Subject: Fume extractor for soldering benches

Hello,

We supply electronics repair shops and training rooms. Their people bend over the joint and breathe the flux smoke. We want a desktop solder fume extractor: a box on the bench with a hose and a hood that takes in the smoke, filters it and returns the air to the room. We expect to sell 20,000 a year, in the middle of the market.

Benches are crowded, so the box may take up no more than 230 × 230 mm. It should weigh under 1.5 kg without its adaptor and go on a shelf with 550 mm of clear height. In use, the middle of the hood's mouth must come within 100 mm of the bench top, about 300 mm from the middle of the box, on any side, and stay there when let go. Setting it with both hands is fine.

With clean filters we need at least 30 m³/h, 95% of particles of 0.3 micron held back, and less smell. The cleaned air should leave away from the user. The unit runs all shift, with hot irons and solder splashes around it.

It must run from our stock adaptor: 12 V, 3 A, 5.5 × 2.5 mm barrel plug, centre positive. One button switches it on and off.

Users change the filters themselves, without tools and with no push above 30 N. A hand pressing on top must not make the box come open. Fingers must not reach moving blades, even with the filters out (ISO 13857).

Our plastics moulder will build it. His moulds can have straight side slides but no collapsing cores, and assembly is by hand at benches.

Regards

## Design

**What the brief comes down to**

The air path has to pass 30 m³/h through a fine filter on less than 36 W. The hose has to reach, hold its shape and shorten for the shelf. The case has to seal well and still open by hand. The box has to stay upright with the hood 300 mm out.

**1. Stack the filters over the blower**

A filter about 167 mm square beside a 120 mm blower needs 287 mm before any walls, and the limit is 230. So the layers are stacked: 2 floor, 32 blower, 2 seal gap, 8 deck, 29 cartridge and 3 pad make 76 mm. The body is 79 high and 175 square.

A blower ahead of the filters would collect flux on its blades. Here it sits below them and draws clean air. It blows towards 16 slots in the rear wall and 34 in the floor, about 3,500 mm² together. Feet 12 mm high keep the floor slots open.

**2. A centrifugal blower, because of the filter**

The choice is a stock 120 × 120 × 32 brushless blower: 12 V, 29 W, 82 m³/h free and 450 Pa shut off. On a straight line between those points it still has 450 × (1 − 30/82) = 285 Pa at 30 m³/h. An axial fan of that size moves more free air but gives far less pressure. Brushless also suits running all shift.

**3. Three filter layers**

- A 3 mm felt pad catches flux droplets and is changed on its own.
- The fine filter is pleated. A flat sheet behind the 150 mm window has 0.0225 m². Sixty-eight pleat legs in a pack 16 mm high give about 0.175 m², so at 40 m³/h the air crosses at 0.0111/0.175 = 0.06 m/s.
- 100 g of carbon granules in a 9.5 mm honeycomb takes up gases.

Pack and carbon share one card frame, so the user handles one cartridge. Foam 3 mm thick round it is squeezed by about 30% against the body's wall and stops bypass.

**4. A hose that folds and stays**

A wire-wound rubber hose springs back and would need a jointed arm. A PP hose with lopsided folds needs none, because the short flank of each fold snaps inside out and stays. Snapped all round, a fold shortens by about 12 mm. Snapped on one side only, it bends by about 12/64 rad, or 11°.

There are 25 folds, 9 deep at 20 pitch. With 13 of them bent, two open below and ten open beyond, the middle of the mouth stands 80 to 95 mm above the bench and about 300 mm from the axis. With every fold shut, the hose drops from 633 to 333 mm.

The bore is 54 mm. At 40 m³/h air runs through it at 4.9 m/s, a velocity pressure of 14 Pa. A 32 mm bore would mean 14 m/s and 115 Pa, lost again at bends and folds.

Hose and hood weigh about 0.1 kg. At 0.2 m out they turn the box with 0.2 N·m, while its own weight resists with 0.96 × 9.81 × 0.077 = 0.7 N·m. The hood is silicone, since it is the part nearest the iron.

**5. A lid pulled down by two over-centre latches**

The lid seals on the body's rim with foam strips. The rim presses on 4 × 157 × 2 = 1,256 mm² of foam at about 80 kPa, which is 100 N. Snap hooks would need that whole push by hand, over three times the limit, and screws need a tool.

Each latch pulls 50 N. Its hook pin sits 9 mm from the lever's pivot and the thumb presses 24 mm away, so the push stays below 50 × 9/24 = 19 N. Shut, the pin lies 15° past centre and the foam holds the lever closed.

Seats in the lid's corners stop 0.3 mm above the rim. The hook's lip lies 1.4 mm deep in its groove, so a lid pressed down cannot free it.

**6. A finger guard that stays in when the filters come out**

The guard is part of the deck, which is screwed down under the cartridge. Its slots are drawn under 4 mm wide. The outermost, at the edge of the blower's eye, comes nearest to the blades, at 3.5 mm. ISO 13857 asks 2 mm for slots up to 4, but 10 mm for wider ones up to 6. The outermost is drawn 3.5 wide, and play in the screw holes of blower (0.5) and deck (0.3) can open it to 4.3. So the guard's rings must move out by 0.8 mm, which isn't in the model yet. The exhaust slots are 4 wide.

**7. Materials for the case**

Body, lid, deck and collar are flame-retardant ABS, because of the irons. Body and lid in 1 mm steel would weigh about 1 kg, against under 0.3 kg in 2 mm ABS, and would take the product past 1.5 kg. The latches carry their pull for months, so they are glass-filled nylon, which creeps less than ABS.

**Making the pieces**

- Body, lid, deck, collar, honeycomb and latch pieces: injection moulded. At 20,000 a year the moulds pay. Undercuts face outward, where straight slides or side pins reach them. The collar's inner bead is low enough to strip off its core.
- Hose: blow moulded, trimmed, then pushed shut once to crease the folds.
- Hood: compression moulded, parted at the mouth.
- Cartridge frame, pad, scrims, inlet seal and pull tabs: die cut. The frame is folded from one strip.
- Fine filter: pleated from the roll, its ends potted in polyurethane, one side at a time.
- Foam band, deck seal and lid seal: strips cut from adhesive-backed foam.
- Bought: blower, 19 mm latching button, M12 supply socket, carbon, feet, pins and screws.

**Assembly**

1. Screw the feet to the body.
2. Pin each latch together on the bench and screw it on from inside the wall.
3. Fit the button, and the socket with its wires already soldered on.
4. Bolt in the blower, connect it and test it.
5. Stick the seals to the deck and screw it down. One screw is off the square, so the deck fits only one way.
6. Fill the honeycomb between its scrims. Glue pack and honeycomb into the frame, pot the ends, add tabs and foam, and push the cartridge in. Lay the pad on top.
7. Screw the collar to the lid, stick in the seal strips, fit the lid and shut the latches.
8. Push in the hose and pull on the hood.

**Check against the brief**

| Target | Verdict |
|---|---|
| 230 × 230 mm | Met: 203 × 181 over latches and button |
| Under 1.5 kg | Met: 1.06 kg |
| 550 mm shelf | Met: 484 mm with all folds shut |
| Mouth within 100 mm of the bench, 300 mm out | Not yet shown: by geometry 80 to 95 mm at about 300, to any side as the folds are round, but the 11° per fold must be measured on a moulded hose; one more bent fold lowers the mouth and draws it in by about 40 mm |
| Stays when let go | To be tested; it relies on the set of the creases |
| 30 m³/h | To be tested; estimate 38 to 45 |
| 95% at 0.3 micron | To be tested |
| Less smell | To be tested |
| Air leaves away from the user | To be tested; air from the floor slots may spread forward |
| 12 V, 3 A adaptor | Met: 29 W, 2.4 A |
| One button | Met |
| No tools, 30 N | Met at the latches, below 19 N each; the push on the cartridge, whose foam rubs, is to be tested |
| Pressing on top | Met: 0.3 mm of travel against 1.4 mm of hook |
| Fingers, ISO 13857 | Not met at the worst screw play: a 4.3 mm slot needs 10 mm to the blades and has 3.5; the guard's rings must move out |
| All shift, among hot irons | Not met: the hose will not stand an iron's touch; whether its flame-retardant PP keeps from burning on, and running all shift, are to be tested |
| No collapsing cores | None used; the collar's bead must strip off its core at about 2% stretch, to be tested |
| Middle-market cost | Not costed; moulds, bought parts and bench time must be priced before release |

**Weak spots I accept**

- Shutting a fold takes an estimated 113 N, and bending one peaks near 2.3 N·m. That would tip the box, so the hose must be shaped between two hands.
- Above its lower cuff, 96 mm of the hose has shallow ribs and does not bend.
- The carbon is thin: about 0.2 litre at 40 m³/h gives 0.02 s of contact. I accept that only if the smell test is passed; if it fails, the honeycomb must get deeper, and the body with it.
- The lid's corners let in about 1 m³/h of room air ahead of the filters, by estimate. That costs a little suction at the hood, but no smoke escapes.

One I do not accept: an iron resting on a plain PP hose will melt it and can set it alight. The hose is therefore a flame-retardant PP, though an iron left on it will still melt a hole. Against that it needs a heat-resistant cover that lets the folds move, or another material; neither is drawn so far. Before release it must pass tests with a hot iron, with solder splashes and of the snap and set of its folds.

design.py (build123d, millimetres) builds the pieces and their assembly, and ends with product, the parts list, where each made piece names the folder of its shop programs. Its other words: bodies: what moves as one, the first standing still; joins: how the copies of a body hold; joints: a tree, each at 0 in the pose drawn; after: joints that move first; holds_by: the pair that keeps a setting, or hand, or load; stops: copies that meet at the end of a range; order: each copy with the way it comes from, and how far; show: about six seconds of the product at work; comes_out: pulls right out; along: threaded on before the wire is fixed; flexes: a piece that bends as the hinge; in_place: wound, tied or threaded where it sits; limbs: a latch, tab or flap that bends as part of its piece; yearly: how many are made in a year; spec: the ratings, loads, sizes and flows of such a product; harnesses: wires and cables with their ends, holds and runs, cut to length. Part 1 of 2:

FILE: design.py
"""Desktop solder fume extractor: hood, hose, pad, HEPA and carbon cartridge, blower, exhaust underneath and behind."""
import functools
import math

from build123d import *


WALL = 2
RIB = 1.2
DRAFT = 1
FINE_DRAFT = 0.5  # polished walls, ribs and bores
PILOT_3, PILOT_3_FILLED, CLEAR_3 = 2.3, 2.5, 3.2  # for 2.9 thread-forming screws, in ABS and in filled nylon
PILOT_4, CLEAR_4 = 3.1, 4.5  # for 3.9 thread-forming screws and M4

FOOT_D, FOOT_SOLE_D, FOOT_H = 18, 14, 12
FOOT_SEAT, FOOT_RECESS_D, FOOT_HOLE, FOOT_WASHER_D, FOOT_WASHER_T = 3.4, 9, 4.3, 10.6, 1
FOOT_PITCH = 154

BODY_W, BODY_H, BODY_R = 175, 79, 9
RIM_Z = FOOT_H + BODY_H
FLOOR_Z = FOOT_H + WALL
POST_D, LOW_BOSS_H, KEY_POST_X = 8.5, 13.5, 26
LOW_BOSS, *CORNER_POSTS = [(x * FOOT_PITCH / 2, y * FOOT_PITCH / 2) for x in (1, -1) for y in (-1, 1)]
POSTS = [*CORNER_POSTS, (KEY_POST_X, -FOOT_PITCH / 2)]  # the odd one keys the deck and clears a socket on the button's nut
LEDGE_PITCH, LEDGE_W, LEDGE_T, CORNER_LEDGE_Y = 70, 4, 1.5, -68  # wall ribs under the deck
VENTS, VENT_PITCH, VENT_W, VENT_L, VENT_AT = 17, 7, 4, 16, (-7, 63.5)
VENT_ROW_PITCH, VENT_RIB_H = 18.5, 3
REAR_VENTS, REAR_VENT_L, REAR_VENT_Z = 16, 24, 31  # facing the blower's outlet
TIE_AT, TIE_H = (66, 28), 4  # bridge for the cable tie

BUTTON_X, BUTTON_Z = 59, 34
BUTTON_THREAD, BUTTON_THREAD_L = 19, 16  # M19 x 1 panel button
BEZEL_D, BEZEL_H, PLUNGER_D, PLUNGER_STROKE = 22, 3, 17, 2.5
BUTTON_DEPTH, BUTTON_TAB_L, BUTTON_TAB_PITCH, BUTTON_NUT_H = 30, 7, 4.75, 3
SOCKET_X, SOCKET_Z = 59, 30
SOCKET_THREAD, SOCKET_FLATS, SOCKET_L = 12, 11, 14  # M12 x 1 socket for a 5.5 x 2.5 barrel plug
SOCKET_TAG_L, SOCKET_TAG_PITCH, SOCKET_NUT_H = 4.5, 4, 4.3
PANEL_PLAY = 0.2

BLOWER_AT = (-18, -14)  # impeller axis
BLOWER_W, BLOWER_H, BLOWER_PITCH = 120, 32, 105  # stock 120 x 120 x 32 blower
SCROLL_R, SCROLL_GROWTH, OUTLET_W, EYE_D, IMPELLER_D, BLADES, EAR_H = 50, 4, 54, 80, 92, 36, 20
EARS = [(SCROLL_GROWTH + side * BLOWER_PITCH / 2, -side * BLOWER_PITCH / 2) for side in (1, -1)]

DECK_W, DECK_R, DECK_H, TRAY_W, TRAY_R = 169.6, 6.4, 8, 166.1, 4.5
INLET_SEAL_D, INLET_SEAL_BORE, INLET_SEAL_T, INLET_SEAL_GAP = 104, 92, 3, 2  # soft PU, squeezed by 33%
DECK_Z = FLOOR_Z + BLOWER_H + INLET_SEAL_GAP
POST_H = DECK_Z - FOOT_H
GUARD_R, GUARD_RINGS, GUARD_SLOT = 36.5, 6, 3.8  # ISO 13857: slots up to 4 wide keep 2 from the blades
GUARD_BAR, GUARD_DROP, SPOKES, SPOKE_W, SPOKE_RIB = 1.6, 2.5, 6, 2.5, 1.6

FRAME_W, FRAME_H, FRAME_R, FRAME_T, FRAME_WINDOW = 166.6, 29, 4, 1.5, 150
FRAME_IN = FRAME_W - 2 * FRAME_T
FRAME_Z = DECK_Z + DECK_H
BAND_T, BAND_H = 3, 15  # soft PU, squeezed by 30%
SEAM = 0.2  # glue line at the end pleats, and where frame and band close at the back
SCRIM_T, COMB_H, COMB_ROWS = 0.5, 9.5, 10  # carbon layer
COMB_W, COMB_R = FRAME_IN - 0.2, FRAME_R - FRAME_T
POTTING_H = FRAME_H - FRAME_T - COMB_H - 2 * SCRIM_T
POTTING_T, PLEAT_DIP, DAM_W = 4, 2.5, 5
PACK_W, PACK_L, PACK_H = FRAME_IN - 2 * SEAM, FRAME_IN - 2 * (POTTING_T - PLEAT_DIP), POTTING_H - 1
PACK_Z = FRAME_Z + FRAME_H - FRAME_T - POTTING_H / 2
MEDIA_T, PLEAT_LEGS = 0.4, 68
PLEAT_PITCH = (PACK_W - MEDIA_T) / (PLEAT_LEGS - 1)
PLEAT_R = (PLEAT_PITCH - MEDIA_T) / 2
PLEAT_LEG = PACK_H - 2 * (PLEAT_R + MEDIA_T)
PAD_W, PAD_T, PAD_R = 166, 3, 1
PAD_Z = FRAME_Z + FRAME_H
TAB_W, TAB_T, TAB_Y = 12, 0.2, 28
TAB_ROOT, TAB_R = 12, 2 * FRAME_T  # glued to the frame's wall and folded over its edge
TAB_LAP, TAB_GRIP, TAB_LIFT = 3, 24, 100

LID_W, LID_H, LID_R, LID_EDGE_R = 180.4, 24, 11.7, 2.4
LID_SEAL_W, LID_SEAL_T, LID_SEAL_GAP = 8, 6, 3.7  # squeezed by 38%, or about 30% once the latches give
LID_SEAL_L = BODY_W - 2 * BODY_R  # from seat to seat, along the skirt
LID_SEAT_GAP = 0.3  # over the rim; the levers use it up as they pass centre
LID_TOP = RIM_Z + LID_SEAL_GAP + WALL
LID_Z = LID_TOP - LID_H
KEEPER_L, KEEPER_H, KEEPER_OUT, KEEPER_Z = 36, 6, 3.2, 86.7
KEEPER_LAND, KEEPER_RAKE, KEEPER_GROOVE_L = 0.5, 40, 26  # the hook's lip lies 1.4 deep behind the land
COLLAR_D, COLLAR_H, COLLAR_EDGE_R = 78, 26, 0.6
LID_INLET_D, COLLAR_INLET_D, COLLAR_PCD, COLLAR_BOSS_D, COLLAR_BOSS_H = 74, 63.5, 61, 6.5, 9
COLLAR_BORE, BEAD_R = 73.4, 0.7
SPIGOT_D, SPIGOT_BORE, SPIGOT_H = 68.4, 64.4, 12  # stretches the cuff by 0.7, more than both can stray

HOSE_D = 73
HOSE_WALL = 0.35  # thin enough for the folds to snap over
# A rib or fold lists (depth, rise) at each corner.
NECK_RIBS, NECK_RIB = 32, [(0.9, 0.6), (0.9, 1.8), (0, 2.4), (0, 3)]
# A fold's short flank snaps inside out and stays: all round it shortens the hose by 12, on one side it bends it by 11 degrees.
FOLDS, FOLD = 25, [(9, 7), (9, 7.8), (0, 19.5), (0, 20)]  # pulled open
COLLAR_CUFF_D, COLLAR_CUFF, CUFF_SHOULDER, HOOD_CUFF = 68.2, 18, 4, 19
NECK_L = COLLAR_CUFF + NECK_RIBS * NECK_RIB[-1][1]
HOSE_L = NECK_L + FOLDS * FOLD[-1][1] + HOOD_CUFF
HOSE_Z = LID_TOP + WALL
BEND_Z, BEND_MOST = HOSE_Z + NECK_L + 140, 130
HOOD_LONG, HOOD_SHORT, HOOD_R, HOOD_H, HOOD_WALL, HOOD_STRETCH = 190, 140, 24, 78, 1.5, 0.8  # diamond mouth
SLEEVE_L, RING_R, RING_Z = 26, 2.5, 3  # the ring bears on the last fold of the hose
HOOD_Z = HOSE_Z + HOSE_L - SLEEVE_L

# Latch sizes run outward from the wall (x) and upward from the lever's pivot (z).
LATCH_Z = 62
LATCH_W, LATCH_T = 24.5, 1.6
LATCH_IN = LATCH_W - 2 * LATCH_T - 0.4
LEVER_PIVOT, HOOK_PIVOT = (7.5, 0), (6.5, -9)  # shut, the hook's pin is 15 degrees past centre
PIN_D, PIN_L, PIN_FREE, EYE_R = 2.5, 24, 2.7, 3
KNURL_D, KNURL_L, KNURL_LEAD = 2.65, 1.5, 0.3  # at one end of each pin; it bites into the lever's cheek
LEVER_OUT, LEVER_FOOT, LEVER_SEAM, WEB_L, GRIP_W, GRIP_L = 11.3, -24, -5.5, 9, 17.2, 4.5
LEVER_TOP = LEVER_PIVOT[0] - LATCH_T  # meets the base when the lever is open
LATCH_SCREW_Z, LATCH_SCREW_PITCH, LEVER_STOP, PEG_D = -19.5, 10, 8.9, 4.8
HOOK_TIP, HOOK_LIP, HOOK_RAKE, HOOK_CHEEK = (3.4, 24.1), 2.6, 45, (6.6, 7)
HOOK_ARCS = [(2.5, 105), (30, 30), (60, 16)]  # (radius, angle) from the lip down the back
HOOK_EAR = [(2.6, -1.4), (4.5, 3.4), (5.7, 4.85), (6.5, 14), (6.7, 20), (2.8, 11.5), (2.6, 7.5), (-1.9, 2.2)]  # from its pin
HOOK_SEAM = HOOK_PIVOT[1] + LEVER_OUT - HOOK_PIVOT[0]  # meets the lever when the hook is swung out
LATCH_SWING = 90

ON_FLOOR = (Align.CENTER, Align.CENTER, Align.MIN)
HANGING = (Align.CENTER, Align.CENTER, Align.MAX)


def tapered_square(side, radius, height, angle):
    """A block with round corners that narrows upward from z = 0."""
    with BuildPart() as block:
        with BuildSketch():
            RectangleRounded(side, side, radius)
        extrude(amount=height, taper=angle)
    return block.part


def pilot(d, depth):
    """A drafted hole for a thread-forming screw: widest at z = 0, and d across at half its depth."""
    lean = depth / 2 * math.tan(math.radians(FINE_DRAFT + 0.1))
    return Solid.make_cone(d / 2 + lean, d / 2 - lean, depth)


def tub(inset):
    """The body's outside, or the room that lies so far inside it."""
    return Pos(Z=BODY_H) * Rot(X=180) * tapered_square(BODY_W - 2 * inset, BODY_R - inset, BODY_H - inset, FINE_DRAFT)


def on_wall(x, z, side):
    """A place on the body's drafted front (-1) or rear (1) wall, with z pointing out of it."""
    y = BODY_W / 2 - (RIM_Z - z) * math.tan(math.radians(FINE_DRAFT))
    return Pos(x, side * y, z) * Rot(X=-side * (90 + FINE_DRAFT))


BUTTON_PLACE = on_wall(BUTTON_X, BUTTON_Z, -1)
SOCKET_PLACE = on_wall(SOCKET_X, SOCKET_Z, 1) * Rot(Z=90)  # tags side by side
LATCH_PLACES = [Rot(Z=turn) * Pos(BODY_W / 2, 0, LATCH_Z) for turn in (0, 180)]
TAB_PLACES = [Pos(0, TAB_Y, PAD_Z) * place for place in PolarLocations(FRAME_W / 2, 2)]
BLOWER_PLACE = Pos(*BLOWER_AT, FLOOR_Z)
COLLAR_SCREWS = PolarLocations(COLLAR_PCD / 2, 3, start_angle=90).locations
IN_BODY = Pos(Z=-FOOT_H)


def make_body():
    with BuildPart() as body:
        add(tub(0))  # drafted walls
        fillet(body.edges().group_by(Axis.Z)[0], 1)
        add(tub(WALL), mode=Mode.SUBTRACT)
        fillet(body.faces().filter_by(Plane.XY).sort_by(Axis.Z)[1].edges(), 0.8)
        # Posts and wall ribs carry the deck
        with BuildSketch(Plane.XY.offset(WALL)):
            with Locations(*POSTS):
                Circle(POST_D / 2)
            with PolarLocations(BODY_W / 2 - WALL, 4), GridLocations(0, LEDGE_PITCH, 1, 2):
                Rectangle(LEDGE_W, LEDGE_T, align=(Align.MAX, Align.CENTER))
            with Locations((BODY_W / 2 - WALL, CORNER_LEDGE_Y)):
                Rectangle(LEDGE_W, LEDGE_T, align=(Align.MAX, Align.CENTER))
        extrude(amount=DECK_Z - FLOOR_Z, taper=FINE_DRAFT)
        with BuildSketch(Plane.XY.offset(WALL)), Locations(LOW_BOSS):
            Circle(POST_D / 2)
        extrude(amount=LOW_BOSS_H - WALL, taper=FINE_DRAFT)
        with Locations(LOW_BOSS, *POSTS, *[Pos(*post, POST_H) * Rot(X=180) for post in POSTS]):
            add(pilot(PILOT_4, POST_H / 2), mode=Mode.SUBTRACT)
        with BuildSketch(Plane.XY.offset(WALL)), Locations(VENT_AT):
            Rectangle((VENTS + 1) * VENT_PITCH, RIB)  # between the rows of slots
        extrude(amount=VENT_RIB_H, taper=DRAFT)
        # Screw holes, exhaust slots and the tie bridge over its window
        with BuildSketch():
            with Locations(BLOWER_AT), Locations(*EARS):
                Circle(CLEAR_4 / 2)
            with Locations(VENT_AT), GridLocations(VENT_PITCH, VENT_ROW_PITCH, VENTS, 2):
                SlotOverall(VENT_L, VENT_W, rotation=90)
        extrude(amount=BODY_H, mode=Mode.SUBTRACT)
        with BuildSketch(Plane.XZ.offset(-BODY_W / 2)):
            with Locations((VENT_AT[0], REAR_VENT_Z - FOOT_H)), GridLocations(VENT_PITCH, 0, REAR_VENTS, 1):
                SlotOverall(REAR_VENT_L, VENT_W, rotation=90)
        extrude(amount=2 * WALL, mode=Mode.SUBTRACT)
        with BuildSketch(Plane.XY.offset(WALL)), Locations(TIE_AT):
            Rectangle(3, 9)
        extrude(amount=TIE_H, taper=3)
        add(tie_window(), mode=Mode.SUBTRACT)
        with BuildSketch(IN_BODY * BUTTON_PLACE):
            Circle((BUTTON_THREAD + PANEL_PLAY) / 2)
        with BuildSketch(IN_BODY * SOCKET_PLACE):
            Circle((SOCKET_THREAD + PANEL_PLAY) / 2)
            Rectangle(2 * SOCKET_THREAD, SOCKET_FLATS + PANEL_PLAY, mode=Mode.INTERSECT)
        extrude(amount=2 * WALL, both=True, mode=Mode.SUBTRACT)
        # Upright seats with a locating peg under the latches
        seats = [IN_BODY * place * Plane.YZ.location for place in LATCH_PLACES]
        with BuildSketch(*seats):
            add(latch_footprint())
        extrude(amount=-WALL / 2)
        with BuildSketch(*seats):
            Circle(PEG_D / 2)
        extrude(amount=LATCH_T)
        with BuildSketch(*seats):
            with Locations((0, LATCH_SCREW_Z)), GridLocations(LATCH_SCREW_PITCH, 0, 2, 1):
                Circle(CLEAR_3 / 2)
        extrude(amount=-2 * WALL, mode=Mode.SUBTRACT)
    return body.part


def tie_window():
    with BuildPart() as window, Locations(TIE_AT):
        Box(10, 5, TIE_H, align=ON_FLOOR)
    return window.part


def make_foot():
    with BuildPart() as foot:
        Cone(FOOT_SOLE_D / 2, FOOT_D / 2, FOOT_H, align=ON_FLOOR)
        fillet(foot.edges().sort_by(Axis.Z)[0], 1)
        with Locations(Rot(X=180)):
            CounterBoreHole(FOOT_HOLE / 2, FOOT_RECESS_D / 2, FOOT_H - FOOT_SEAT)
        add(make_foot_washer(), mode=Mode.SUBTRACT)
    return foot.part


def make_foot_washer():
    """Moulded into the foot as a seat for the screw's head"""
    with BuildPart() as washer:
        with BuildSketch(Plane.XY.offset(FOOT_H - FOOT_SEAT)):
            Circle(FOOT_WASHER_D / 2)
            Circle(FOOT_HOLE / 2, mode=Mode.SUBTRACT)
        extrude(amount=FOOT_WASHER_T)
    return washer.part


def guard():
    """Rings that hang into the blower's eye, whose edge bounds the outermost slot"""
    pitch = GUARD_SLOT + GUARD_BAR
    rings = [(GUARD_R - GUARD_BAR / 2 - n * pitch, 0) for n in range(GUARD_RINGS)]
    with BuildPart() as bars:
        with BuildSketch(Plane.XZ), Locations(*rings):
            Trapezoid(GUARD_BAR, WALL, 90 - DRAFT, align=(Align.CENTER, Align.MIN))
            Trapezoid(GUARD_BAR, GUARD_DROP, 90 - DRAFT, rotation=180, align=(Align.CENTER, Align.MIN))
        revolve(axis=Axis.Z)
        Cone(2.1, 2.3, GUARD_DROP, align=HANGING)  # takes the sprue
        with BuildSketch():
            Circle(GUARD_R - GUARD_RINGS * pitch)
            with PolarLocations(0, SPOKES):
                Rectangle(INLET_SEAL_D / 2 + WALL, SPOKE_W, align=(Align.MIN, Align.CENTER))
        extrude(amount=WALL)
    return bars.part


def make_deck():
    """Filter tray with a flared opening and a finger guard over the blower's eye"""
    with BuildPart() as deck:
        with Locations((0, 0, WALL)):
            add(tapered_square(TRAY_W, TRAY_R, DECK_H - WALL, DRAFT))
        with Locations(Pos(Z=DECK_H) * Rot(X=180)):
            add(tapered_square(TRAY_W - 2 * WALL, TRAY_R - WALL, DECK_H, DRAFT), mode=Mode.SUBTRACT)
        add(tapered_square(DECK_W, DECK_R, WALL, DRAFT))
        with Locations((*BLOWER_AT, WALL)):
            CounterSinkHole(INLET_SEAL_BORE / 2, INLET_SEAL_D / 2, counter_sink_angle=162)
        with Locations(BLOWER_AT):
            add(guard())
        # Ribs run over the guard's spokes to the rim, and back the inlet seal.
        with BuildSketch(Plane.XY.offset(WALL)):
            with Locations(BLOWER_AT):
                Circle(SPOKE_W)  # leaves no knife edges of steel between the ribs
                with PolarLocations(DECK_W / 2, SPOKES):
                    Rectangle(DECK_W, SPOKE_RIB)
            Rectangle(TRAY_W - WALL, TRAY_W - WALL, mode=Mode.INTERSECT)
        extrude(amount=DECK_H - WALL, taper=DRAFT)
        with Locations(*POSTS):
            Hole(CLEAR_4 / 2)
    return deck.part


def make_inlet_seal():
    """Parts the suction side from the exhaust bay"""
    with BuildPart() as seal:
        with BuildSketch():
            Circle(INLET_SEAL_D / 2)
            Circle(INLET_SEAL_BORE / 2, mode=Mode.SUBTRACT)
        extrude(amount=INLET_SEAL_T)
    return seal.part


def foam_strip(side, radius, height):
    """Wrapped round a square, and butted at the back."""
    with BuildPart() as strip:
        with BuildSketch():
            RectangleRounded(side + 2 * BAND_T, side + 2 * BAND_T, radius + BAND_T)
            offset(amount=-BAND_T, mode=Mode.SUBTRACT)
            Rectangle(SEAM, side, align=(Align.CENTER, Align.MIN), mode=Mode.SUBTRACT)
        extrude(amount=height)
    return strip.part


def make_deck_seal():
    """Keeps the exhaust from passing the deck's edge; squeezed by 25 to 30%"""
    return foam_strip(TRAY_W, TRAY_R, DECK_H - WALL)


def make_cartridge_frame():
    half, straight, window = FRAME_W / 2, FRAME_W / 2 - FRAME_R, FRAME_WINDOW / 2
    with BuildPart() as flange:
        with BuildSketch(Plane.XZ):
            with BuildLine():
                x, z = half - FRAME_T / 2, FRAME_H - FRAME_T / 2
                FilletPolyline((x, 0), (x, z), (window, z), radius=1.5 * FRAME_T)
            trace(line_width=FRAME_T)
        extrude(amount=straight, both=True)
        with BuildSketch():
            Polygon((SEAM, 0), (FRAME_W + SEAM, -FRAME_W), (FRAME_W + SEAM, FRAME_W), align=None)  # mitres
        extrude(amount=FRAME_H, mode=Mode.INTERSECT)
    with BuildPart() as frame:
        with BuildSketch():
            RectangleRounded(FRAME_W, FRAME_W, FRAME_R)
            offset(amount=-FRAME_T, mode=Mode.SUBTRACT)
        extrude(amount=FRAME_H - 2 * FRAME_T)
        with PolarLocations(0, 4):
            add(flange.part)
        with Locations((0, half)):
            Box(SEAM, half, FRAME_H, align=ON_FLOOR, mode=Mode.SUBTRACT)
    return frame.part


def make_foam_band():
    return foam_strip(FRAME_W, FRAME_R, BAND_H)


@functools.cache
def make_hepa_filter():
    """Pleats along y; both end legs are glued flat to the frame's walls."""
    with BuildSketch() as fold:
        with Locations((0, -PLEAT_LEG / 2)):
            Circle(PLEAT_R + MEDIA_T)
            Circle(PLEAT_R, mode=Mode.SUBTRACT)
            Rectangle(PACK_H, PACK_H, align=(Align.CENTER, Align.MAX), mode=Mode.INTERSECT)
    with BuildPart() as pack:
        with BuildSketch(Plane.XZ):
            with GridLocations(PLEAT_PITCH, 0, PLEAT_LEGS, 1):
                Rectangle(MEDIA_T, PLEAT_LEG)
            with GridLocations(2 * PLEAT_PITCH, 0, PLEAT_LEGS // 2, 1):
                add(fold.sketch)
            with GridLocations(2 * PLEAT_PITCH, 0, PLEAT_LEGS // 2 - 1, 1):
                add(fold.sketch, rotation=180)
        extrude(amount=PACK_L / 2, both=True)
    return pack.part


def make_pleat_potting():
    """Embeds the pleats' open ends, between the frame's flange and the honeycomb's ledge"""
    with BuildPart() as potting:
        with BuildSketch():
            RectangleRounded(FRAME_IN, FRAME_IN, FRAME_R - FRAME_T)
        extrude(amount=POTTING_H / 2, both=True)
        fillet(potting.edges().group_by(Axis.Z)[-1], FRAME_T)
        with Locations((0, -FRAME_IN / 2)):
            Box(PACK_W - MEDIA_T, 2 * POTTING_T, FRAME_H, mode=Mode.INTERSECT)
        add(make_hepa_filter(), mode=Mode.SUBTRACT)
    return potting.part


@functools.cache
def make_carbon_filter():
    """The granules, as they fill the honeycomb's cells"""
    pitch = (COMB_W - RIB) / COMB_ROWS
    with BuildPart() as cells:
        with BuildSketch():
            with GridLocations(pitch * math.sqrt(3), pitch, 7, COMB_ROWS):
                RegularPolygon((pitch - RIB) / 2, 6, major_radius=False)
            with GridLocations(pitch * math.sqrt(3), pitch, 6, COMB_ROWS + 1):
                RegularPolygon((pitch - RIB) / 2, 6, major_radius=False)
            Rectangle(COMB_W - 2.5 * RIB, COMB_W - 2.5 * RIB, mode=Mode.INTERSECT)
        extrude(amount=COMB_H, taper=FINE_DRAFT)
        with Locations((0, 0, COMB_H)), GridLocations(0, FRAME_IN, 1, 2):
            Box(COMB_W, 2 * DAM_W, RIB, align=HANGING, mode=Mode.SUBTRACT)
    return cells.part


def make_carbon_honeycomb():
    """Keeps the granules spread; a ledge along two sides dams the potting"""
    with BuildPart() as comb:
        add(tapered_square(COMB_W, COMB_R, COMB_H, FINE_DRAFT))
        add(make_carbon_filter(), mode=Mode.SUBTRACT)
    return comb.part


def make_filter_scrim():
    """Closes the honeycomb on each side"""
    with BuildPart() as scrim:
        with BuildSketch():
            RectangleRounded(COMB_W, COMB_W, COMB_R)
        extrude(amount=SCRIM_T)
    return scrim.part


def make_pull_tab():
    """Lies flat under the pad, and is raised to lift the cartridge out."""
    with BuildPart() as tab:
        with BuildSketch(Plane.XZ):
            with BuildLine():
                mid = TAB_T / 2
                FilletPolyline((mid, -TAB_ROOT), (mid, mid), (-TAB_R - TAB_LAP - TAB_GRIP, mid), radius=TAB_R + mid)
            trace(line_width=TAB_T)
        extrude(amount=TAB_W / 2, both=True)
    return tab.part


def make_filter_pad():
    with BuildPart() as pad:
        with BuildSketch():
            RectangleRounded(PAD_W, PAD_W, PAD_R)
        extrude(amount=PAD_T)
    return pad.part


def inlet(d):
    """The air opening of lid and collar, with three lugs for their screws"""
    with BuildSketch() as opening:
        Circle(d / 2)
        with Locations(*COLLAR_SCREWS):
            SlotCenterPoint((5, 0), (0, 0), COLLAR_BOSS_D + WALL, mode=Mode.SUBTRACT)
    return opening.sketch


def make_lid():
    with BuildPart() as keeper:
        with Locations((LID_W / 2 + KEEPER_OUT, 0, KEEPER_Z - LID_Z - KEEPER_H)):
            Box(2 * KEEPER_H, KEEPER_L, 2 * KEEPER_H, align=(Align.MAX, Align.CENTER, Align.MIN))
        fillet(keeper.edges(), KEEPER_OUT)
        split(bisect_by=Plane.XY.offset(KEEPER_Z - LID_Z), keep=Keep.BOTTOM)
        # The groove is deeper than the lid can sink, so that only the lever frees the hook.
        with BuildSketch(Plane.XZ), Locations((LID_W / 2, KEEPER_Z - LID_Z)):
            skirt, land = -(KEEPER_Z - LID_Z) * math.tan(math.radians(DRAFT)), KEEPER_OUT - KEEPER_LAND
            Polygon((land, 0), (skirt, 0), (skirt, (skirt - land) * math.tan(math.radians(KEEPER_RAKE))), align=None)
        extrude(amount=KEEPER_GROOVE_L / 2, both=True, mode=Mode.SUBTRACT)
        split(bisect_by=Plane.YZ.offset((LID_W - WALL) / 2))
    with BuildPart() as seat:
        with BuildSketch(Plane.XZ), Locations((BODY_R - WALL + RIB, 0)):
            Trapezoid(RIB, LID_SEAL_GAP - LID_SEAT_GAP, 90 - DRAFT, rotation=180, align=Align.MIN)
        revolve(axis=Axis.Z, revolution_arc=90)
        draft(seat.faces().filter_by(Plane.XZ) + seat.faces().filter_by(Plane.YZ), Plane.XY, -DRAFT)
    with BuildPart() as lid:
        add(tapered_square(LID_W, LID_R, LID_H, DRAFT))
        fillet(lid.edges().group_by(Axis.Z)[-1], LID_EDGE_R)
        add(tapered_square(LID_W - 2 * WALL, LID_R - WALL, LID_H - WALL, DRAFT), mode=Mode.SUBTRACT)
        fillet(lid.faces().filter_by(Plane.XY).sort_by(Axis.Z)[1].edges(), LID_EDGE_R - WALL)
        with PolarLocations(0, 2):
            add(keeper.part)
        # A seat over each corner of the rim stops the lid from sinking or rocking, and joins the seal's four strips
        with PolarLocations(0, 4), Locations((LID_SEAL_L / 2, LID_SEAL_L / 2, LID_H - WALL)):
            add(seat.part)
        extrude(inlet(LID_INLET_D), amount=LID_H, mode=Mode.SUBTRACT)
        with Locations(*COLLAR_SCREWS):
            Hole(CLEAR_3 / 2)
    return lid.part


def make_lid_seal():
    """One side's length of sponge tape"""
    with BuildPart() as seal:
        Box(LID_SEAL_W, LID_SEAL_L, LID_SEAL_T, align=(Align.MAX, Align.CENTER, Align.MIN))
    return seal.part


def make_collar():
    """The hose's cuff is stretched over a spigot, and a bead in the outer ring keeps it there."""
    slope = math.tan(math.radians(FINE_DRAFT))
    outside, bore, lean = COLLAR_D / 2, COLLAR_BORE / 2, COLLAR_H * slope
    with BuildPart() as collar:
        with BuildSketch(Plane.XZ) as ring:
            Polygon((0, 0), (outside - lean, 0), (outside, COLLAR_H), (bore, COLLAR_H), (bore - lean, WALL), (0, WALL), align=None)
            fillet(ring.vertices().group_by(Axis.Y)[-1], COLLAR_EDGE_R)
            with Locations((bore, WALL + COLLAR_CUFF + NECK_RIB[-1][1] + NECK_RIB[2][1] / 2)):
                Circle(BEAD_R)  # snaps into the neck's second groove
        with BuildSketch(Plane.XZ) as spigot, Locations((SPIGOT_BORE / 2, WALL)):
            Trapezoid((SPIGOT_D - SPIGOT_BORE) / 2, SPIGOT_H, 90 - DRAFT, align=Align.MIN)
            chamfer(spigot.vertices().group_by(Axis.Y)[-1].sort_by(Axis.X)[-1], 0.9)
        revolve(axis=Axis.Z)
        with BuildSketch(Plane.XY.offset(WALL)):
            with Locations(*COLLAR_SCREWS):
                Circle(COLLAR_BOSS_D / 2)
        extrude(amount=COLLAR_BOSS_H - WALL, taper=DRAFT)
        extrude(inlet(COLLAR_INLET_D), amount=WALL, mode=Mode.SUBTRACT)
        with Locations(*COLLAR_SCREWS):
            add(pilot(PILOT_3, COLLAR_BOSS_H), mode=Mode.SUBTRACT)
    return collar.part


def hose_section(trim):
    """Half of the hose's outside, with both cuffs longer by the trim."""
    radius, z = HOSE_D / 2, COLLAR_CUFF
    corners = [(0, -trim), (COLLAR_CUFF_D / 2, -trim), (COLLAR_CUFF_D / 2, z - CUFF_SHOULDER), (radius, z - 1), (radius, z)]
    for fold in [NECK_RIB] * NECK_RIBS + [FOLD] * FOLDS:
        corners += [(radius - depth, z + rise) for depth, rise in fold]
        z += fold[-1][1]
    with BuildSketch() as section:
        Polygon(*corners[:-1], (radius, HOSE_L + trim), (0, HOSE_L + trim), align=None)
    return section.sketch


def make_hose():
    with BuildPart() as hose:
        with BuildSketch(Plane.XZ):
            add(hose_section(WALL))
            offset(amount=-HOSE_WALL, kind=Kind.INTERSECTION, mode=Mode.SUBTRACT)
            with Locations((HOSE_D / 2, HOSE_L / 2)):
                Rectangle(HOSE_D / 2, HOSE_L, mode=Mode.INTERSECT)
        revolve(axis=Axis.Z)
    return hose.part


def funnel(wall):
    """The room in the hood, or with a wall its outside."""
    radius = (HOSE_D - HOOD_STRETCH) / 2 + wall
    with BuildPart() as shape:
        with BuildSketch(Plane.XY.offset(HOOD_H)) as mouth:
            Polygon((HOOD_LONG / 2, 0), (0, HOOD_SHORT / 2), (-HOOD_LONG / 2, 0), (0, -HOOD_SHORT / 2))
            fillet(mouth.vertices(), HOOD_R)
            turns = sorted(math.degrees(math.atan2(v.Y, v.X)) for v in mouth.vertices())
            if wall:
                offset(amount=wall)
        with BuildSketch(Plane.XY.offset(SLEEVE_L)):
            arcs = [Edge.make_circle(radius, start_angle=a, end_angle=b) for a, b in zip(turns, turns[1:] + turns[:1])]
            throat = Pos(Z=SLEEVE_L) * Face(Wire(arcs))
            Circle(radius)
        loft([throat, mouth.sketch.face()], ruled=True)
        Cylinder(radius, SLEEVE_L, align=ON_FLOOR)
    return shape.part


def make_hood():
    """Its sleeve stretches over the hose's upper cuff"""
    with BuildPart() as hood:
        add(funnel(HOOD_WALL))
        add(funnel(0), mode=Mode.SUBTRACT)
        with Locations((0, 0, RING_Z)):
            Torus((HOSE_D - HOOD_STRETCH) / 2, RING_R)
        add(funnel(HOOD_WALL), mode=Mode.INTERSECT)
    return hood.part


def latch_footprint():
    with BuildSketch() as footprint:
        with Locations((0, LEVER_TOP)):
            RectangleRounded(LATCH_W, LEVER_TOP - LEVER_FOOT, 1, align=(Align.CENTER, Align.MAX))
    return footprint.sketch


def cheeks(width, thickness, root, tip):
    """Two upright walls of a latch piece, drafted from x = root to x = tip."""
    with BuildPart() as pair:
        with BuildSketch():
            with Locations((root, 0)), GridLocations(0, width - thickness, 1, 2):
                Trapezoid(thickness, abs(tip - root), 90 - DRAFT, rotation=math.copysign(90, root - tip), align=(Align.CENTER, Align.MIN))
        extrude(amount=BODY_H / 2, both=True)
    return pair.part


def make_latch_base():
    with BuildPart() as base:
        with BuildSketch(Plane.XZ) as lug:
            x = LEVER_PIVOT[0] + EYE_R
            Polygon((LATCH_T, -4), (x, -2.6), (x, EYE_R), (LATCH_T, LEVER_TOP - 0.5), align=None)
            fillet(lug.vertices().group_by(Axis.X)[-1], EYE_R)
        extrude(amount=LATCH_W, both=True)
        add(cheeks(GRIP_W, 3, LATCH_T, LEVER_OUT), mode=Mode.INTERSECT)
        with BuildSketch(Plane.YZ.offset(LATCH_T)), GridLocations(LATCH_IN - 2.4, 0, 2, 1):
            Rectangle(2.4, 2 * EYE_R)  # guides for the lever's cheeks
        extrude(amount=WALL)
        with BuildSketch(Plane.YZ):
            add(latch_footprint())
            Circle((PEG_D + PANEL_PLAY) / 2, mode=Mode.SUBTRACT)
        extrude(amount=LATCH_T)
        # The screw bosses also stop the shut lever
        with Locations(Plane.YZ), Locations((0, LATCH_SCREW_Z)), GridLocations(LATCH_SCREW_PITCH, 0, 2, 1):
            Cone(3.3, 3.1, LEVER_STOP, align=ON_FLOOR)
            add(pilot(PILOT_3_FILLED, LEVER_STOP), mode=Mode.SUBTRACT)
        with Locations(Plane.XZ), Locations(LEVER_PIVOT):
            Hole(PIN_FREE / 2)
    return base.part


def make_latch_lever():
    back, web_foot = LATCH_T + 0.4, LEVER_FOOT + 0.3
    with BuildPart() as lever:
        with BuildSketch(Plane.XZ) as side:
            Polygon((back, LEVER_FOOT + 1.5), (LEVER_OUT / 2, LEVER_FOOT + 0.2), (LEVER_OUT, LEVER_FOOT), (LEVER_OUT, LEVER_SEAM),
                    (LEVER_OUT - 1.1, HOOK_SEAM), (LEVER_OUT, LEVER_TOP), (back, LEVER_TOP), align=None)
            fillet(side.vertices().group_by(Axis.Y)[-1].sort_by(Axis.X)[0], LEVER_PIVOT[0] - back)
            fillet(side.vertices().sort_by(Axis.Y)[1], 12)
        extrude(amount=LATCH_W, both=True)
        add(cheeks(LATCH_W, LATCH_T, LEVER_OUT, 0), mode=Mode.INTERSECT)
        with BuildSketch(Plane.YZ.offset(LEVER_OUT)), Locations((0, LEVER_SEAM)):
            RectangleRounded(GRIP_W, LEVER_SEAM - LEVER_FOOT + GRIP_L, 0.6, align=(Align.CENTER, Align.MAX))
        extrude(amount=-LATCH_T)
        # A sunken web backs the face and joins it to the cheeks; above it the hook's ears swing through the slits.
        with BuildSketch(Plane.YZ.offset(LEVER_STOP)), Locations((0, web_foot)):
            Rectangle(LATCH_W - LATCH_T, WEB_L, align=(Align.CENTER, Align.MIN))
            RectangleRounded(GRIP_W, LEVER_SEAM - web_foot, 0.6, align=(Align.CENTER, Align.MIN))
        extrude(amount=WALL)
        with Locations(Plane.XZ), Locations(LEVER_PIVOT, HOOK_PIVOT):
            Hole(PIN_D / 2)
    return lever.part


def hook_line():
    """The middle of the hook's lip and back, seen from the side."""
    with BuildLine() as line:
        edge = PolarLine(HOOK_TIP, HOOK_LIP, HOOK_RAKE)
        for radius, angle in HOOK_ARCS:
            edge = JernArc(edge @ 1, edge % 1, radius, -angle)
    return line.wire()


def make_latch_hook():
    line = hook_line()
    crown = line.bounding_box().max.X
    with BuildPart() as hook:
        with BuildSketch(Plane.XZ):
            SlotArc(line, LATCH_T)
        extrude(amount=LATCH_W / 2, both=True)
        fillet(hook.edges().filter_by(Axis.Y, reverse=True), 0.5)
        split(bisect_by=Plane.XY.offset(HOOK_SEAM))
        with BuildPart():
            with BuildSketch(Plane.XZ):
                with BuildLine():
                    add(line)
                    Polyline(line @ 1, (0, 0), HOOK_TIP)
                make_face()
                with Locations(HOOK_CHEEK):
                    Rectangle(LATCH_W, LATCH_W, align=Align.MIN, mode=Mode.INTERSECT)
            extrude(amount=LATCH_W, both=True)
            add(cheeks(LATCH_W - 0.4, RIB + 0.2, crown, 0), mode=Mode.INTERSECT)
        with BuildPart():
            with BuildSketch(Plane.XZ), Locations(HOOK_PIVOT):
                Circle(EYE_R)
                Polygon(*HOOK_EAR, align=None)
            extrude(amount=LATCH_W, both=True)
            add(cheeks(LATCH_IN, LATCH_T, crown, 0), mode=Mode.INTERSECT)
        with Locations(Plane.XZ), Locations(HOOK_PIVOT):
            Hole(PIN_FREE / 2)
    return hook.part


def scroll(inset):
    """The blower's four-centre spiral and its outlet toward +y"""
    with BuildSketch() as outline:
        Rectangle(2 * SCROLL_GROWTH, 2 * SCROLL_GROWTH)
        with BuildLine():
            radius = SCROLL_R - inset
            edge = CenterArc((-SCROLL_GROWTH / 2, SCROLL_GROWTH / 2), radius, 0, 90)
            start = edge @ 0
            for quarter in (1, 2, 3):
                edge = JernArc(edge @ 1, edge % 1, radius + quarter * SCROLL_GROWTH, 90)
            Line(edge @ 1, start)
        make_face()
        with Locations(edge @ 1):
            Rectangle(OUTLET_W - 2 * inset, (BLOWER_W - SCROLL_GROWTH) / 2, align=(Align.MAX, Align.MIN))
    return outline.sketch


def make_blower_casing():
    """Draws through the eye on top and blows into the exhaust bay"""
    with BuildPart() as casing:
        extrude(scroll(0), amount=BLOWER_H)
        with BuildSketch():
            SlotCenterPoint((SCROLL_GROWTH, 0), EARS[0], 11)
            with Locations(*EARS):
                Circle(CLEAR_4 / 2, mode=Mode.SUBTRACT)
        extrude(amount=EAR_H)
        with BuildSketch(Plane.XY.offset(WALL)):
            add(scroll(WALL))
        extrude(amount=BLOWER_H - 2 * WALL, mode=Mode.SUBTRACT)
        with Locations((0, 0, WALL)):
            Cylinder(EYE_D / 2, BLOWER_H, align=ON_FLOOR, mode=Mode.SUBTRACT)
            Cylinder(19, 18, align=ON_FLOOR)  # stator and driver
            Cylinder(2.05, 18, align=ON_FLOOR, mode=Mode.SUBTRACT)
    return casing.part


def make_blower_impeller():
    """Forward-curved wheel on the motor's outer rotor"""
    with BuildPart() as impeller:
        with Locations((0, 0, WALL + 1.5)):
            Cylinder(22, 19, align=ON_FLOOR)
            fillet(impeller.edges().sort_by(Axis.Z)[-1], 4)
            Cylinder(IMPELLER_D / 2, 1.5, align=ON_FLOOR)
            with PolarLocations(IMPELLER_D / 2 - 4.5, BLADES):
                Box(9, 1, 25, rotation=(0, 0, 35), align=ON_FLOOR)
            Cylinder(20, 16.6, align=ON_FLOOR, mode=Mode.SUBTRACT)
            Cylinder(2, 17, align=ON_FLOOR)
    return impeller.part


def make_button_switch():
    with BuildPart() as switch:
        Cylinder(BEZEL_D / 2, BEZEL_H, align=ON_FLOOR)
        chamfer(switch.edges().sort_by(Axis.Z)[-1], 1.4)
        Cylinder(BUTTON_THREAD / 2, BUTTON_THREAD_L, align=HANGING)
        Cylinder(BUTTON_THREAD / 2 - 1, BUTTON_DEPTH, align=HANGING)
        with Locations((0, 0, -BUTTON_DEPTH)), GridLocations(BUTTON_TAB_PITCH, 0, 3, 1):
            Box(0.5, 2.8, BUTTON_TAB_L, align=HANGING)
        with Locations((0, 0, BEZEL_H)):
            Cylinder(PLUNGER_D / 2 + 0.1, BEZEL_H + PLUNGER_STROKE, align=HANGING, mode=Mode.SUBTRACT)
    return switch.part


def make_button_plunger():
    with BuildPart() as plunger:
        Cylinder(PLUNGER_D / 2, BEZEL_H + 0.3, align=ON_FLOOR)
        fillet(plunger.edges().sort_by(Axis.Z)[-1], 0.3)
    return plunger.part


def make_dc_socket():
    """Takes the 12 V adaptor's 5.5 x 2.5 barrel plug, centre plus"""
    with BuildPart() as socket:
        Cylinder(SOCKET_THREAD / 2, SOCKET_L, align=HANGING)
        Box(SOCKET_THREAD, SOCKET_FLATS, 2 * SOCKET_L, mode=Mode.INTERSECT)
        Cylinder(6.9, 2, align=ON_FLOOR)
        chamfer(socket.edges().group_by(Axis.Z)[-1], 0.5)
        with Locations((0, 0, -8)):
            Cylinder(3.15, 10, align=ON_FLOOR, mode=Mode.SUBTRACT)
            Cylinder(2.45 / 2, 9, align=ON_FLOOR)
        with Locations((0, 0, -SOCKET_L)), GridLocations(0, SOCKET_TAG_PITCH, 1, 3):
            Box(2.2, 0.4, SOCKET_TAG_L, align=HANGING)
    return socket.part


def panel_nut(thread, across_flats, height):
    with BuildPart() as nut:
        with BuildSketch():
            RegularPolygon(across_flats / 2, 6, major_radius=False)
            Circle(thread / 2, mode=Mode.SUBTRACT)
        extrude(amount=height)
    return nut.part


def make_lock_nut():
    """ISO 10511 M4"""
    with BuildPart() as nut:
        add(panel_nut(4, 7, 3.2))
        Cylinder(3.4, 5, align=ON_FLOOR)
        Hole(2)
    return nut.part


def make_screw(d, length, head_d, head_h):
    """Pan head with a cross recess"""
    with BuildPart() as screw:
        Cylinder(head_d / 2, head_h, align=ON_FLOOR)
        fillet(screw.edges().sort_by(Axis.Z)[-1], head_h / 2)
        Cylinder(d / 2, length, align=HANGING)
        with Locations((0, 0, head_h)), PolarLocations(0, 2, angular_range=180):
            Box(d, d / 4, head_h, mode=Mode.SUBTRACT)
    return screw.part


def make_pin():
    """A flat ram presses it flush with the lever's cheek."""
    with BuildPart() as pin:
        Cylinder(PIN_D / 2, PIN_L, align=ON_FLOOR)
        chamfer(pin.edges().sort_by(Axis.Z)[0], 0.2)
        with Locations((0, 0, PIN_L - KNURL_L + KNURL_LEAD)):
            Cylinder(KNURL_D / 2, KNURL_L - KNURL_LEAD, align=ON_FLOOR)
            Cone(PIN_D / 2, KNURL_D / 2, KNURL_LEAD, align=HANGING)
    return pin.part

if __name__ == "__main__":
    foot, scrim, tab, potting = make_foot(), make_filter_scrim(), make_pull_tab(), make_pleat_potting()
    base, lever, hook = make_latch_base(), make_latch_lever(), make_latch_hook()
    pin, lock_nut, foot_washer, lid_seal = make_pin(), make_lock_nut(), make_foot_washer(), make_lid_seal()
    small_screw, post_screw, blower_screw = make_screw(2.9, 9.5, 5.5, 2.4), make_screw(3.9, 16, 7.4, 3.2), make_screw(4, 30, 8, 3.1)
    corners = GridLocations(FOOT_PITCH, FOOT_PITCH, 2, 2).locations
    behind_latch = WALL + (RIM_Z - LATCH_Z - LATCH_SCREW_Z) * math.tan(math.radians(FINE_DRAFT))
    pin_tip = LATCH_W / 2 - PIN_L
    latch_screws = [place * Pos(-behind_latch, side * LATCH_SCREW_PITCH / 2, LATCH_SCREW_Z) for place in LATCH_PLACES for side in (1, -1)]
    assembly = Compound(children=[
        Pos(Z=FOOT_H) * make_body(),  # Body-1
        *[place * foot for place in corners],  # Foot
        *[place * foot_washer for place in corners],  # Foot washer
        *[place * Pos(Z=FOOT_H - FOOT_SEAT) * Rot(X=180) * post_screw for place in corners],  # Foot screw
        *[place * base for place in LATCH_PLACES],  # Latch base
        *[place * lever for place in LATCH_PLACES],  # Latch lever
        *[place * hook for place in LATCH_PLACES],  # Latch hook
        *[place * Plane.XZ.location * Pos(*LEVER_PIVOT, pin_tip) * pin for place in LATCH_PLACES],  # Lever pin
        *[place * Plane.XZ.location * Pos(*HOOK_PIVOT, pin_tip) * pin for place in LATCH_PLACES],  # Hook pin
        *[place * Rot(Y=-90) * small_screw for place in latch_screws],  # Latch screw
        BUTTON_PLACE * make_button_switch(),  # Button switch-1
        BUTTON_PLACE * make_button_plunger(),  # Button plunger-1
        BUTTON_PLACE * Pos(Z=-WALL - BUTTON_NUT_H) * panel_nut(BUTTON_THREAD, 22, BUTTON_NUT_H),  # Button nut-1
        SOCKET_PLACE * make_dc_socket(),  # DC socket-1
        SOCKET_PLACE * Pos(Z=-WALL - SOCKET_NUT_H) * panel_nut(SOCKET_THREAD, 14, SOCKET_NUT_H),  # Socket nut-1
        BLOWER_PLACE * make_blower_casing(),  # Blower casing-1
        BLOWER_PLACE * make_blower_impeller(),  # Blower impeller-1
        *[BLOWER_PLACE * Pos(*ear, -WALL) * Rot(X=180) * blower_screw for ear in EARS],  # Blower screw
        *[BLOWER_PLACE * Pos(*ear, EAR_H) * lock_nut for ear in EARS],  # Blower nut
        Pos(*BLOWER_AT, DECK_Z - INLET_SEAL_T) * make_inlet_seal(),  # Inlet seal-1
        Pos(Z=DECK_Z) * make_deck(),  # Deck-1
        Pos(Z=DECK_Z + WALL) * make_deck_seal(),  # Deck seal-1
        *[Pos(*post, DECK_Z + WALL) * post_screw for post in POSTS],  # Deck screw
        Pos(Z=FRAME_Z) * make_cartridge_frame(),  # Cartridge frame-1
        *[Pos(Z=FRAME_Z + z) * scrim for z in (0, SCRIM_T + COMB_H)],  # Filter scrim
        Pos(Z=FRAME_Z + SCRIM_T) * make_carbon_honeycomb(),  # Carbon honeycomb-1
        Pos(Z=FRAME_Z + SCRIM_T) * make_carbon_filter(),  # Carbon filter-1
        Pos(Z=PACK_Z) * make_hepa_filter(),  # HEPA filter-1
        *[Pos(Z=PACK_Z) * place * potting for place in PolarLocations(0, 2)],  # Pleat potting
        Pos(Z=PAD_Z - BAND_H) * make_foam_band(),  # Foam band-1
        *[place * tab for place in TAB_PLACES],  # Pull tab
        Pos(Z=PAD_Z) * make_filter_pad(),  # Filter pad-1
        Pos(Z=LID_Z) * make_lid(),  # Lid-1
        *[Pos(Z=LID_TOP - WALL - LID_SEAL_T) * place * lid_seal for place in PolarLocations(BODY_W / 2, 4)],  # Lid seal
        Pos(Z=LID_TOP) * make_collar(),  # Collar-1
        *[place * Pos(Z=LID_TOP - WALL) * Rot(X=180) * small_screw for place in COLLAR_SCREWS],  # Collar screw
        Pos(Z=HOSE_Z) * make_hose(),  # Hose-1
        Pos(Z=HOOD_Z) * make_hood(),  # Hood-1
    ])


def copies(name, count):
    return [f"{name}-{n + 1}" for n in range(count)]


def point(place, x=0, y=0, z=0):
    return [round(v, 2) for v in (place * Pos(x, y, z)).position]


def made(name, material, finish, **more):
    return {name: {"folder": name.lower().replace(" ", "_"), "material": material, "finish": finish, **more}}


def bought(name, what, material, finish, grams, **more):
    return {name: {"bought": what, "material": material, "finish": finish, "grams": grams, **more}}


def fine_thread(d, length):
    return [{"male": length < 0, "d": d, "pitch": 1, "from": [0, 0, 0], "to": [0, 0, length]}]


def latches(lever, hook):
    return {"right lever": lever, "left lever": lever, "right hook": hook, "left hook": hook}


def put(names, way, travel):
    return {"put": [names] if isinstance(names, str) else names, "from": way, "travel": travel}


UP, DOWN, FRONT, REAR = [0, 0, 1], [0, 0, -1], [0, -1, 0], [0, 1, 0]
BLUE, BLACK = "#62c6e4 plastic", "#262626 plastic"
BLOWER = "centrifugal blower fan 120 x 120 x 32, brushless, 12 V 29 W, 82 m3/h, 450 Pa"
BUTTON = "panel push button switch 19 mm with 17 mm face, latching, 5 A"
SOCKET = "DC power jack for a 5.5 x 2.5 plug, M12 neck with nut, 5 A"
CARBON = "activated carbon filter granules, coconut shell, 6 x 12 mesh"
PIN = f"knurled hinge pin {PIN_D} x {PIN_L}"
FOOT = f"rubber foot {FOOT_D} x {FOOT_H} with steel washer, screw hole M4, 7 kg"
AMPS = 2.4
LATCHES = [(1, "right", 1, LATCH_PLACES[0]), (2, "left", -1, LATCH_PLACES[1])]
DEAD_CENTRE = {**latches(16, 11.7), "lid": -LID_SEAT_GAP}
SLACK = {**latches(38, 27.8), "lid": 0}  # the seal lifts the freed lid by its squeeze
RELEASED = latches(60, 47)
UNLATCHED = latches(LATCH_SWING, LATCH_SWING)
LID_LIFT, PAD_LIFT, CARTRIDGE_LIFT = 128, 84, 57
PAD_OUT = {**UNLATCHED, "lid": LID_LIFT, "pad": PAD_LIFT}
FAN_PLUG = [TIE_AT[0], -12, FLOOR_Z + 5]
LEAD_EXIT = point(BLOWER_PLACE * Pos(SCROLL_GROWTH / 2, SCROLL_GROWTH / 2) * Rot(Z=-30), SCROLL_R + 3 * SCROLL_GROWTH, 0, 5)
BUTTON_TABS = [point(BUTTON_PLACE, x, 0, -BUTTON_DEPTH - 1) for x in (BUTTON_TAB_PITCH, 0)]
SOCKET_TAGS = [point(SOCKET_PLACE, 0, y, -SOCKET_L - SOCKET_TAG_L) for y in (0, -SOCKET_TAG_PITCH)]

product = {
    "name": "Desktop solder fume extractor",
    "yearly": 20000,
    "pieces": {
        **made("Body", "ABS V0", BLUE),
        **made("Lid", "ABS V0", BLUE),
        **made("Deck", "ABS V0", BLUE),
        **made("Collar", "ABS V0", BLACK),
        **made("Hose", "PP V0", "#3c3c3c plastic", flexible=True),
        **made("Hood", "silicone", "black rubber"),
        **made("Latch base", "PA6-GF30", BLACK),
        **made("Latch lever", "PA6-GF30", BLACK),
        **made("Latch hook", "PA6-GF30", BLACK),
        **made("Lid seal", "foam", "black foam"),  # closed-cell EPDM 2A3: 80 kPa on 1256 mm2 of rim pulls each hook with 50 N
        **made("Inlet seal", "foam", "black foam"),
        **made("Deck seal", "foam", "black foam"),
        **made("Filter pad", "felt", "white felt"),
        **made("Cartridge frame", "card", "#241c18 card"),
        **made("HEPA filter", "felt", "#f1ecd8 felt"),  # melt-blown HEPA nonwoven with hot-melt spacer beads
        **made("Pleat potting", "cast polyurethane", BLACK),
        **made("Carbon honeycomb", "ABS", BLACK),
        **made("Filter scrim", "felt", "black felt"),
        **made("Foam band", "foam", "black foam"),
        **made("Pull tab", "PET", "#e6ddd2 plastic", flexible=True),
        **bought("Carbon filter", CARBON, "activated carbon", "black", 100),
        **bought("Blower casing", BLOWER, "PBT-GF30", BLACK, 160),
        **bought("Blower impeller", BLOWER, "PBT-GF30", "dark grey plastic", 90),
        **bought("Button switch", BUTTON, "stainless steel 304", "chrome", 22, threads=fine_thread(BUTTON_THREAD, -BUTTON_THREAD_L)),
        **bought("Button plunger", BUTTON, "PC", "white plastic", 1),
        **bought("Button nut", BUTTON, "brass", "nickel", 4, threads=fine_thread(BUTTON_THREAD, BUTTON_NUT_H)),
        **bought("DC socket", SOCKET, "PA6-GF30", BLACK, 2.5, threads=fine_thread(SOCKET_THREAD, -SOCKET_L)),
        **bought("Socket nut", SOCKET, "brass", "nickel", 2, threads=fine_thread(SOCKET_THREAD, SOCKET_NUT_H)),
        **bought("Foot", FOOT, "rubber", "black rubber", 2.2),
        **bought("Foot washer", FOOT, "zinc steel", "zinc steel", 0.6),
        **bought("Lever pin", PIN, "steel C45", "blackened steel", 0.9),
        **bought("Hook pin", PIN, "steel C45", "blackened steel", 0.9),
        "Latch screw": {"bought": "TAPPING 2.9x9.5"},
        "Collar screw": {"bought": "TAPPING 2.9x9.5"},
        "Foot screw": {"bought": "TAPPING 3.9x16"},
        "Deck screw": {"bought": "TAPPING 3.9x16"},
        "Blower screw": {"bought": "ISO7045 M4x30"},
        "Blower nut": {"bought": "ISO10511 M4"},
    },
    "bodies": {
        "body": ["Body-1"],
        "impeller": ["Blower impeller-1"],
        "button": ["Button plunger-1"],
        **{f"{side} lever": [f"Latch lever-{n}", f"Lever pin-{n}", f"Hook pin-{n}"] for n, side, _, _ in LATCHES},
        **{f"{side} hook": [f"Latch hook-{n}"] for n, side, _, _ in LATCHES},
        "cartridge": ["Cartridge frame-1", "HEPA filter-1", "Carbon honeycomb-1", "Carbon filter-1", "Foam band-1",
                      *copies("Pleat potting", 2), *copies("Filter scrim", 2), *copies("Pull tab", 2)],
        "pad": ["Filter pad-1"],
        "lid": ["Lid-1", *copies("Lid seal", 4), "Collar-1", *copies("Collar screw", 3), "Hose-1"],
        "hood": ["Hood-1"],
    },
    "joins": [
        *[[f"{name}-{n}", f"Latch lever-{n}", "press"] for name in ("Lever pin", "Hook pin") for n in (1, 2)],
        *[[name, "Carbon honeycomb-1", "glue"] for name in copies("Filter scrim", 2)],
        *[[name, "Cartridge frame-1", "glue"] for name in ("HEPA filter-1", "Carbon honeycomb-1", "Foam band-1", *copies("Pull tab", 2))],
        *[[name, other, "glue"] for name in copies("Pleat potting", 2) for other in ("Cartridge frame-1", "HEPA filter-1")],
        ["Inlet seal-1", "Deck-1", "glue"],
        ["Deck seal-1", "Deck-1", "glue"],
        *[[name, "Lid-1", "glue"] for name in copies("Lid seal", 4)],
        ["Hose-1", "Collar-1", "snap"],
        ["Hood-1", "Hose-1", "snap"],
    ],
    "joints": [
        {"name": "impeller", "type": "hinge", "on": "body", "moves": "impeller", "at": point(BLOWER_PLACE, z=BLOWER_H / 2), "axis": UP},
        {"name": "button", "type": "slide", "on": "body", "moves": "button", "at": point(BUTTON_PLACE),
         "axis": list(-Plane(BUTTON_PLACE).z_dir), "range": [0, PLUNGER_STROKE]},
        # A hook swings by itself only while the lid is off.
        *[{"name": f"{side} lever", "type": "hinge", "on": "body", "moves": f"{side} lever", "at": point(place, LEVER_PIVOT[0]),
           "axis": [0, -way, 0], "range": [0, LATCH_SWING], "after": {f"{side} hook": LATCH_SWING}, "holds_by": "hand"} for n, side, way, place in LATCHES],
        *[{"name": f"{side} hook", "type": "hinge", "on": f"{side} lever", "moves": f"{side} hook", "at": point(place, HOOK_PIVOT[0], 0, HOOK_PIVOT[1]),
           "axis": [0, way, 0], "range": [0, LATCH_SWING], "after": {"lid": LID_LIFT}, "holds_by": "hand"} for n, side, way, place in LATCHES],
        {"name": "lid", "type": "slide", "on": "body", "moves": "lid", "at": [0, 0, RIM_Z], "axis": UP, "range": [-LID_SEAT_GAP, LID_LIFT],
         "comes_out": True, "after": UNLATCHED, "holds_by": "hand"},
        {"name": "pad", "type": "slide", "on": "body", "moves": "pad", "at": [0, 0, PAD_Z], "axis": UP, "range": [0, PAD_LIFT],
         "comes_out": True, "after": {**UNLATCHED, "lid": LID_LIFT}, "holds_by": "hand"},
        {"name": "cartridge", "type": "slide", "on": "body", "moves": "cartridge", "at": [0, 0, FRAME_Z], "axis": UP, "range": [0, CARTRIDGE_LIFT],
         "comes_out": True, "after": PAD_OUT, "holds_by": "hand"},
        # Above its neck the hose bends to any side, pushes in and pulls out, fold by fold
        {"name": "bend", "type": "hinge", "on": "lid", "moves": "hood", "at": [0, 0, BEND_Z], "axis": [1, 0, 0], "range": [-BEND_MOST, BEND_MOST], "flexes": "Hose-1"},
    ],
    "stops": [
        *[{"joint": f"{side} lever", "at": angle, "between": [f"Latch lever-{n}", f"Latch base-{n}"]} for n, side, _, _ in LATCHES for angle in (0, LATCH_SWING)],
        *[{"joint": f"{side} hook", "at": LATCH_SWING, "between": [f"Latch hook-{n}", f"Latch lever-{n}"]} for n, side, _, _ in LATCHES],
        {"joint": "lid", "at": -LID_SEAT_GAP, "between": ["Lid-1", "Body-1"]},
        {"joint": "cartridge", "at": 0, "between": ["Cartridge frame-1", "Deck-1"]},
    ],
    "limbs": [{"name": f"{side} tab", "of": f"Pull tab-{n}", "box": [[-2 * TAB_GRIP, -TAB_W, -1], [-TAB_R - TAB_LAP, TAB_W, 1]],
               "at": point(TAB_PLACES[n - 1], -TAB_R - TAB_LAP, 0, TAB_T / 2), "axis": [0, way, 0], "range": [0, TAB_LIFT], "after": PAD_OUT}
              for n, side, way, _ in LATCHES],
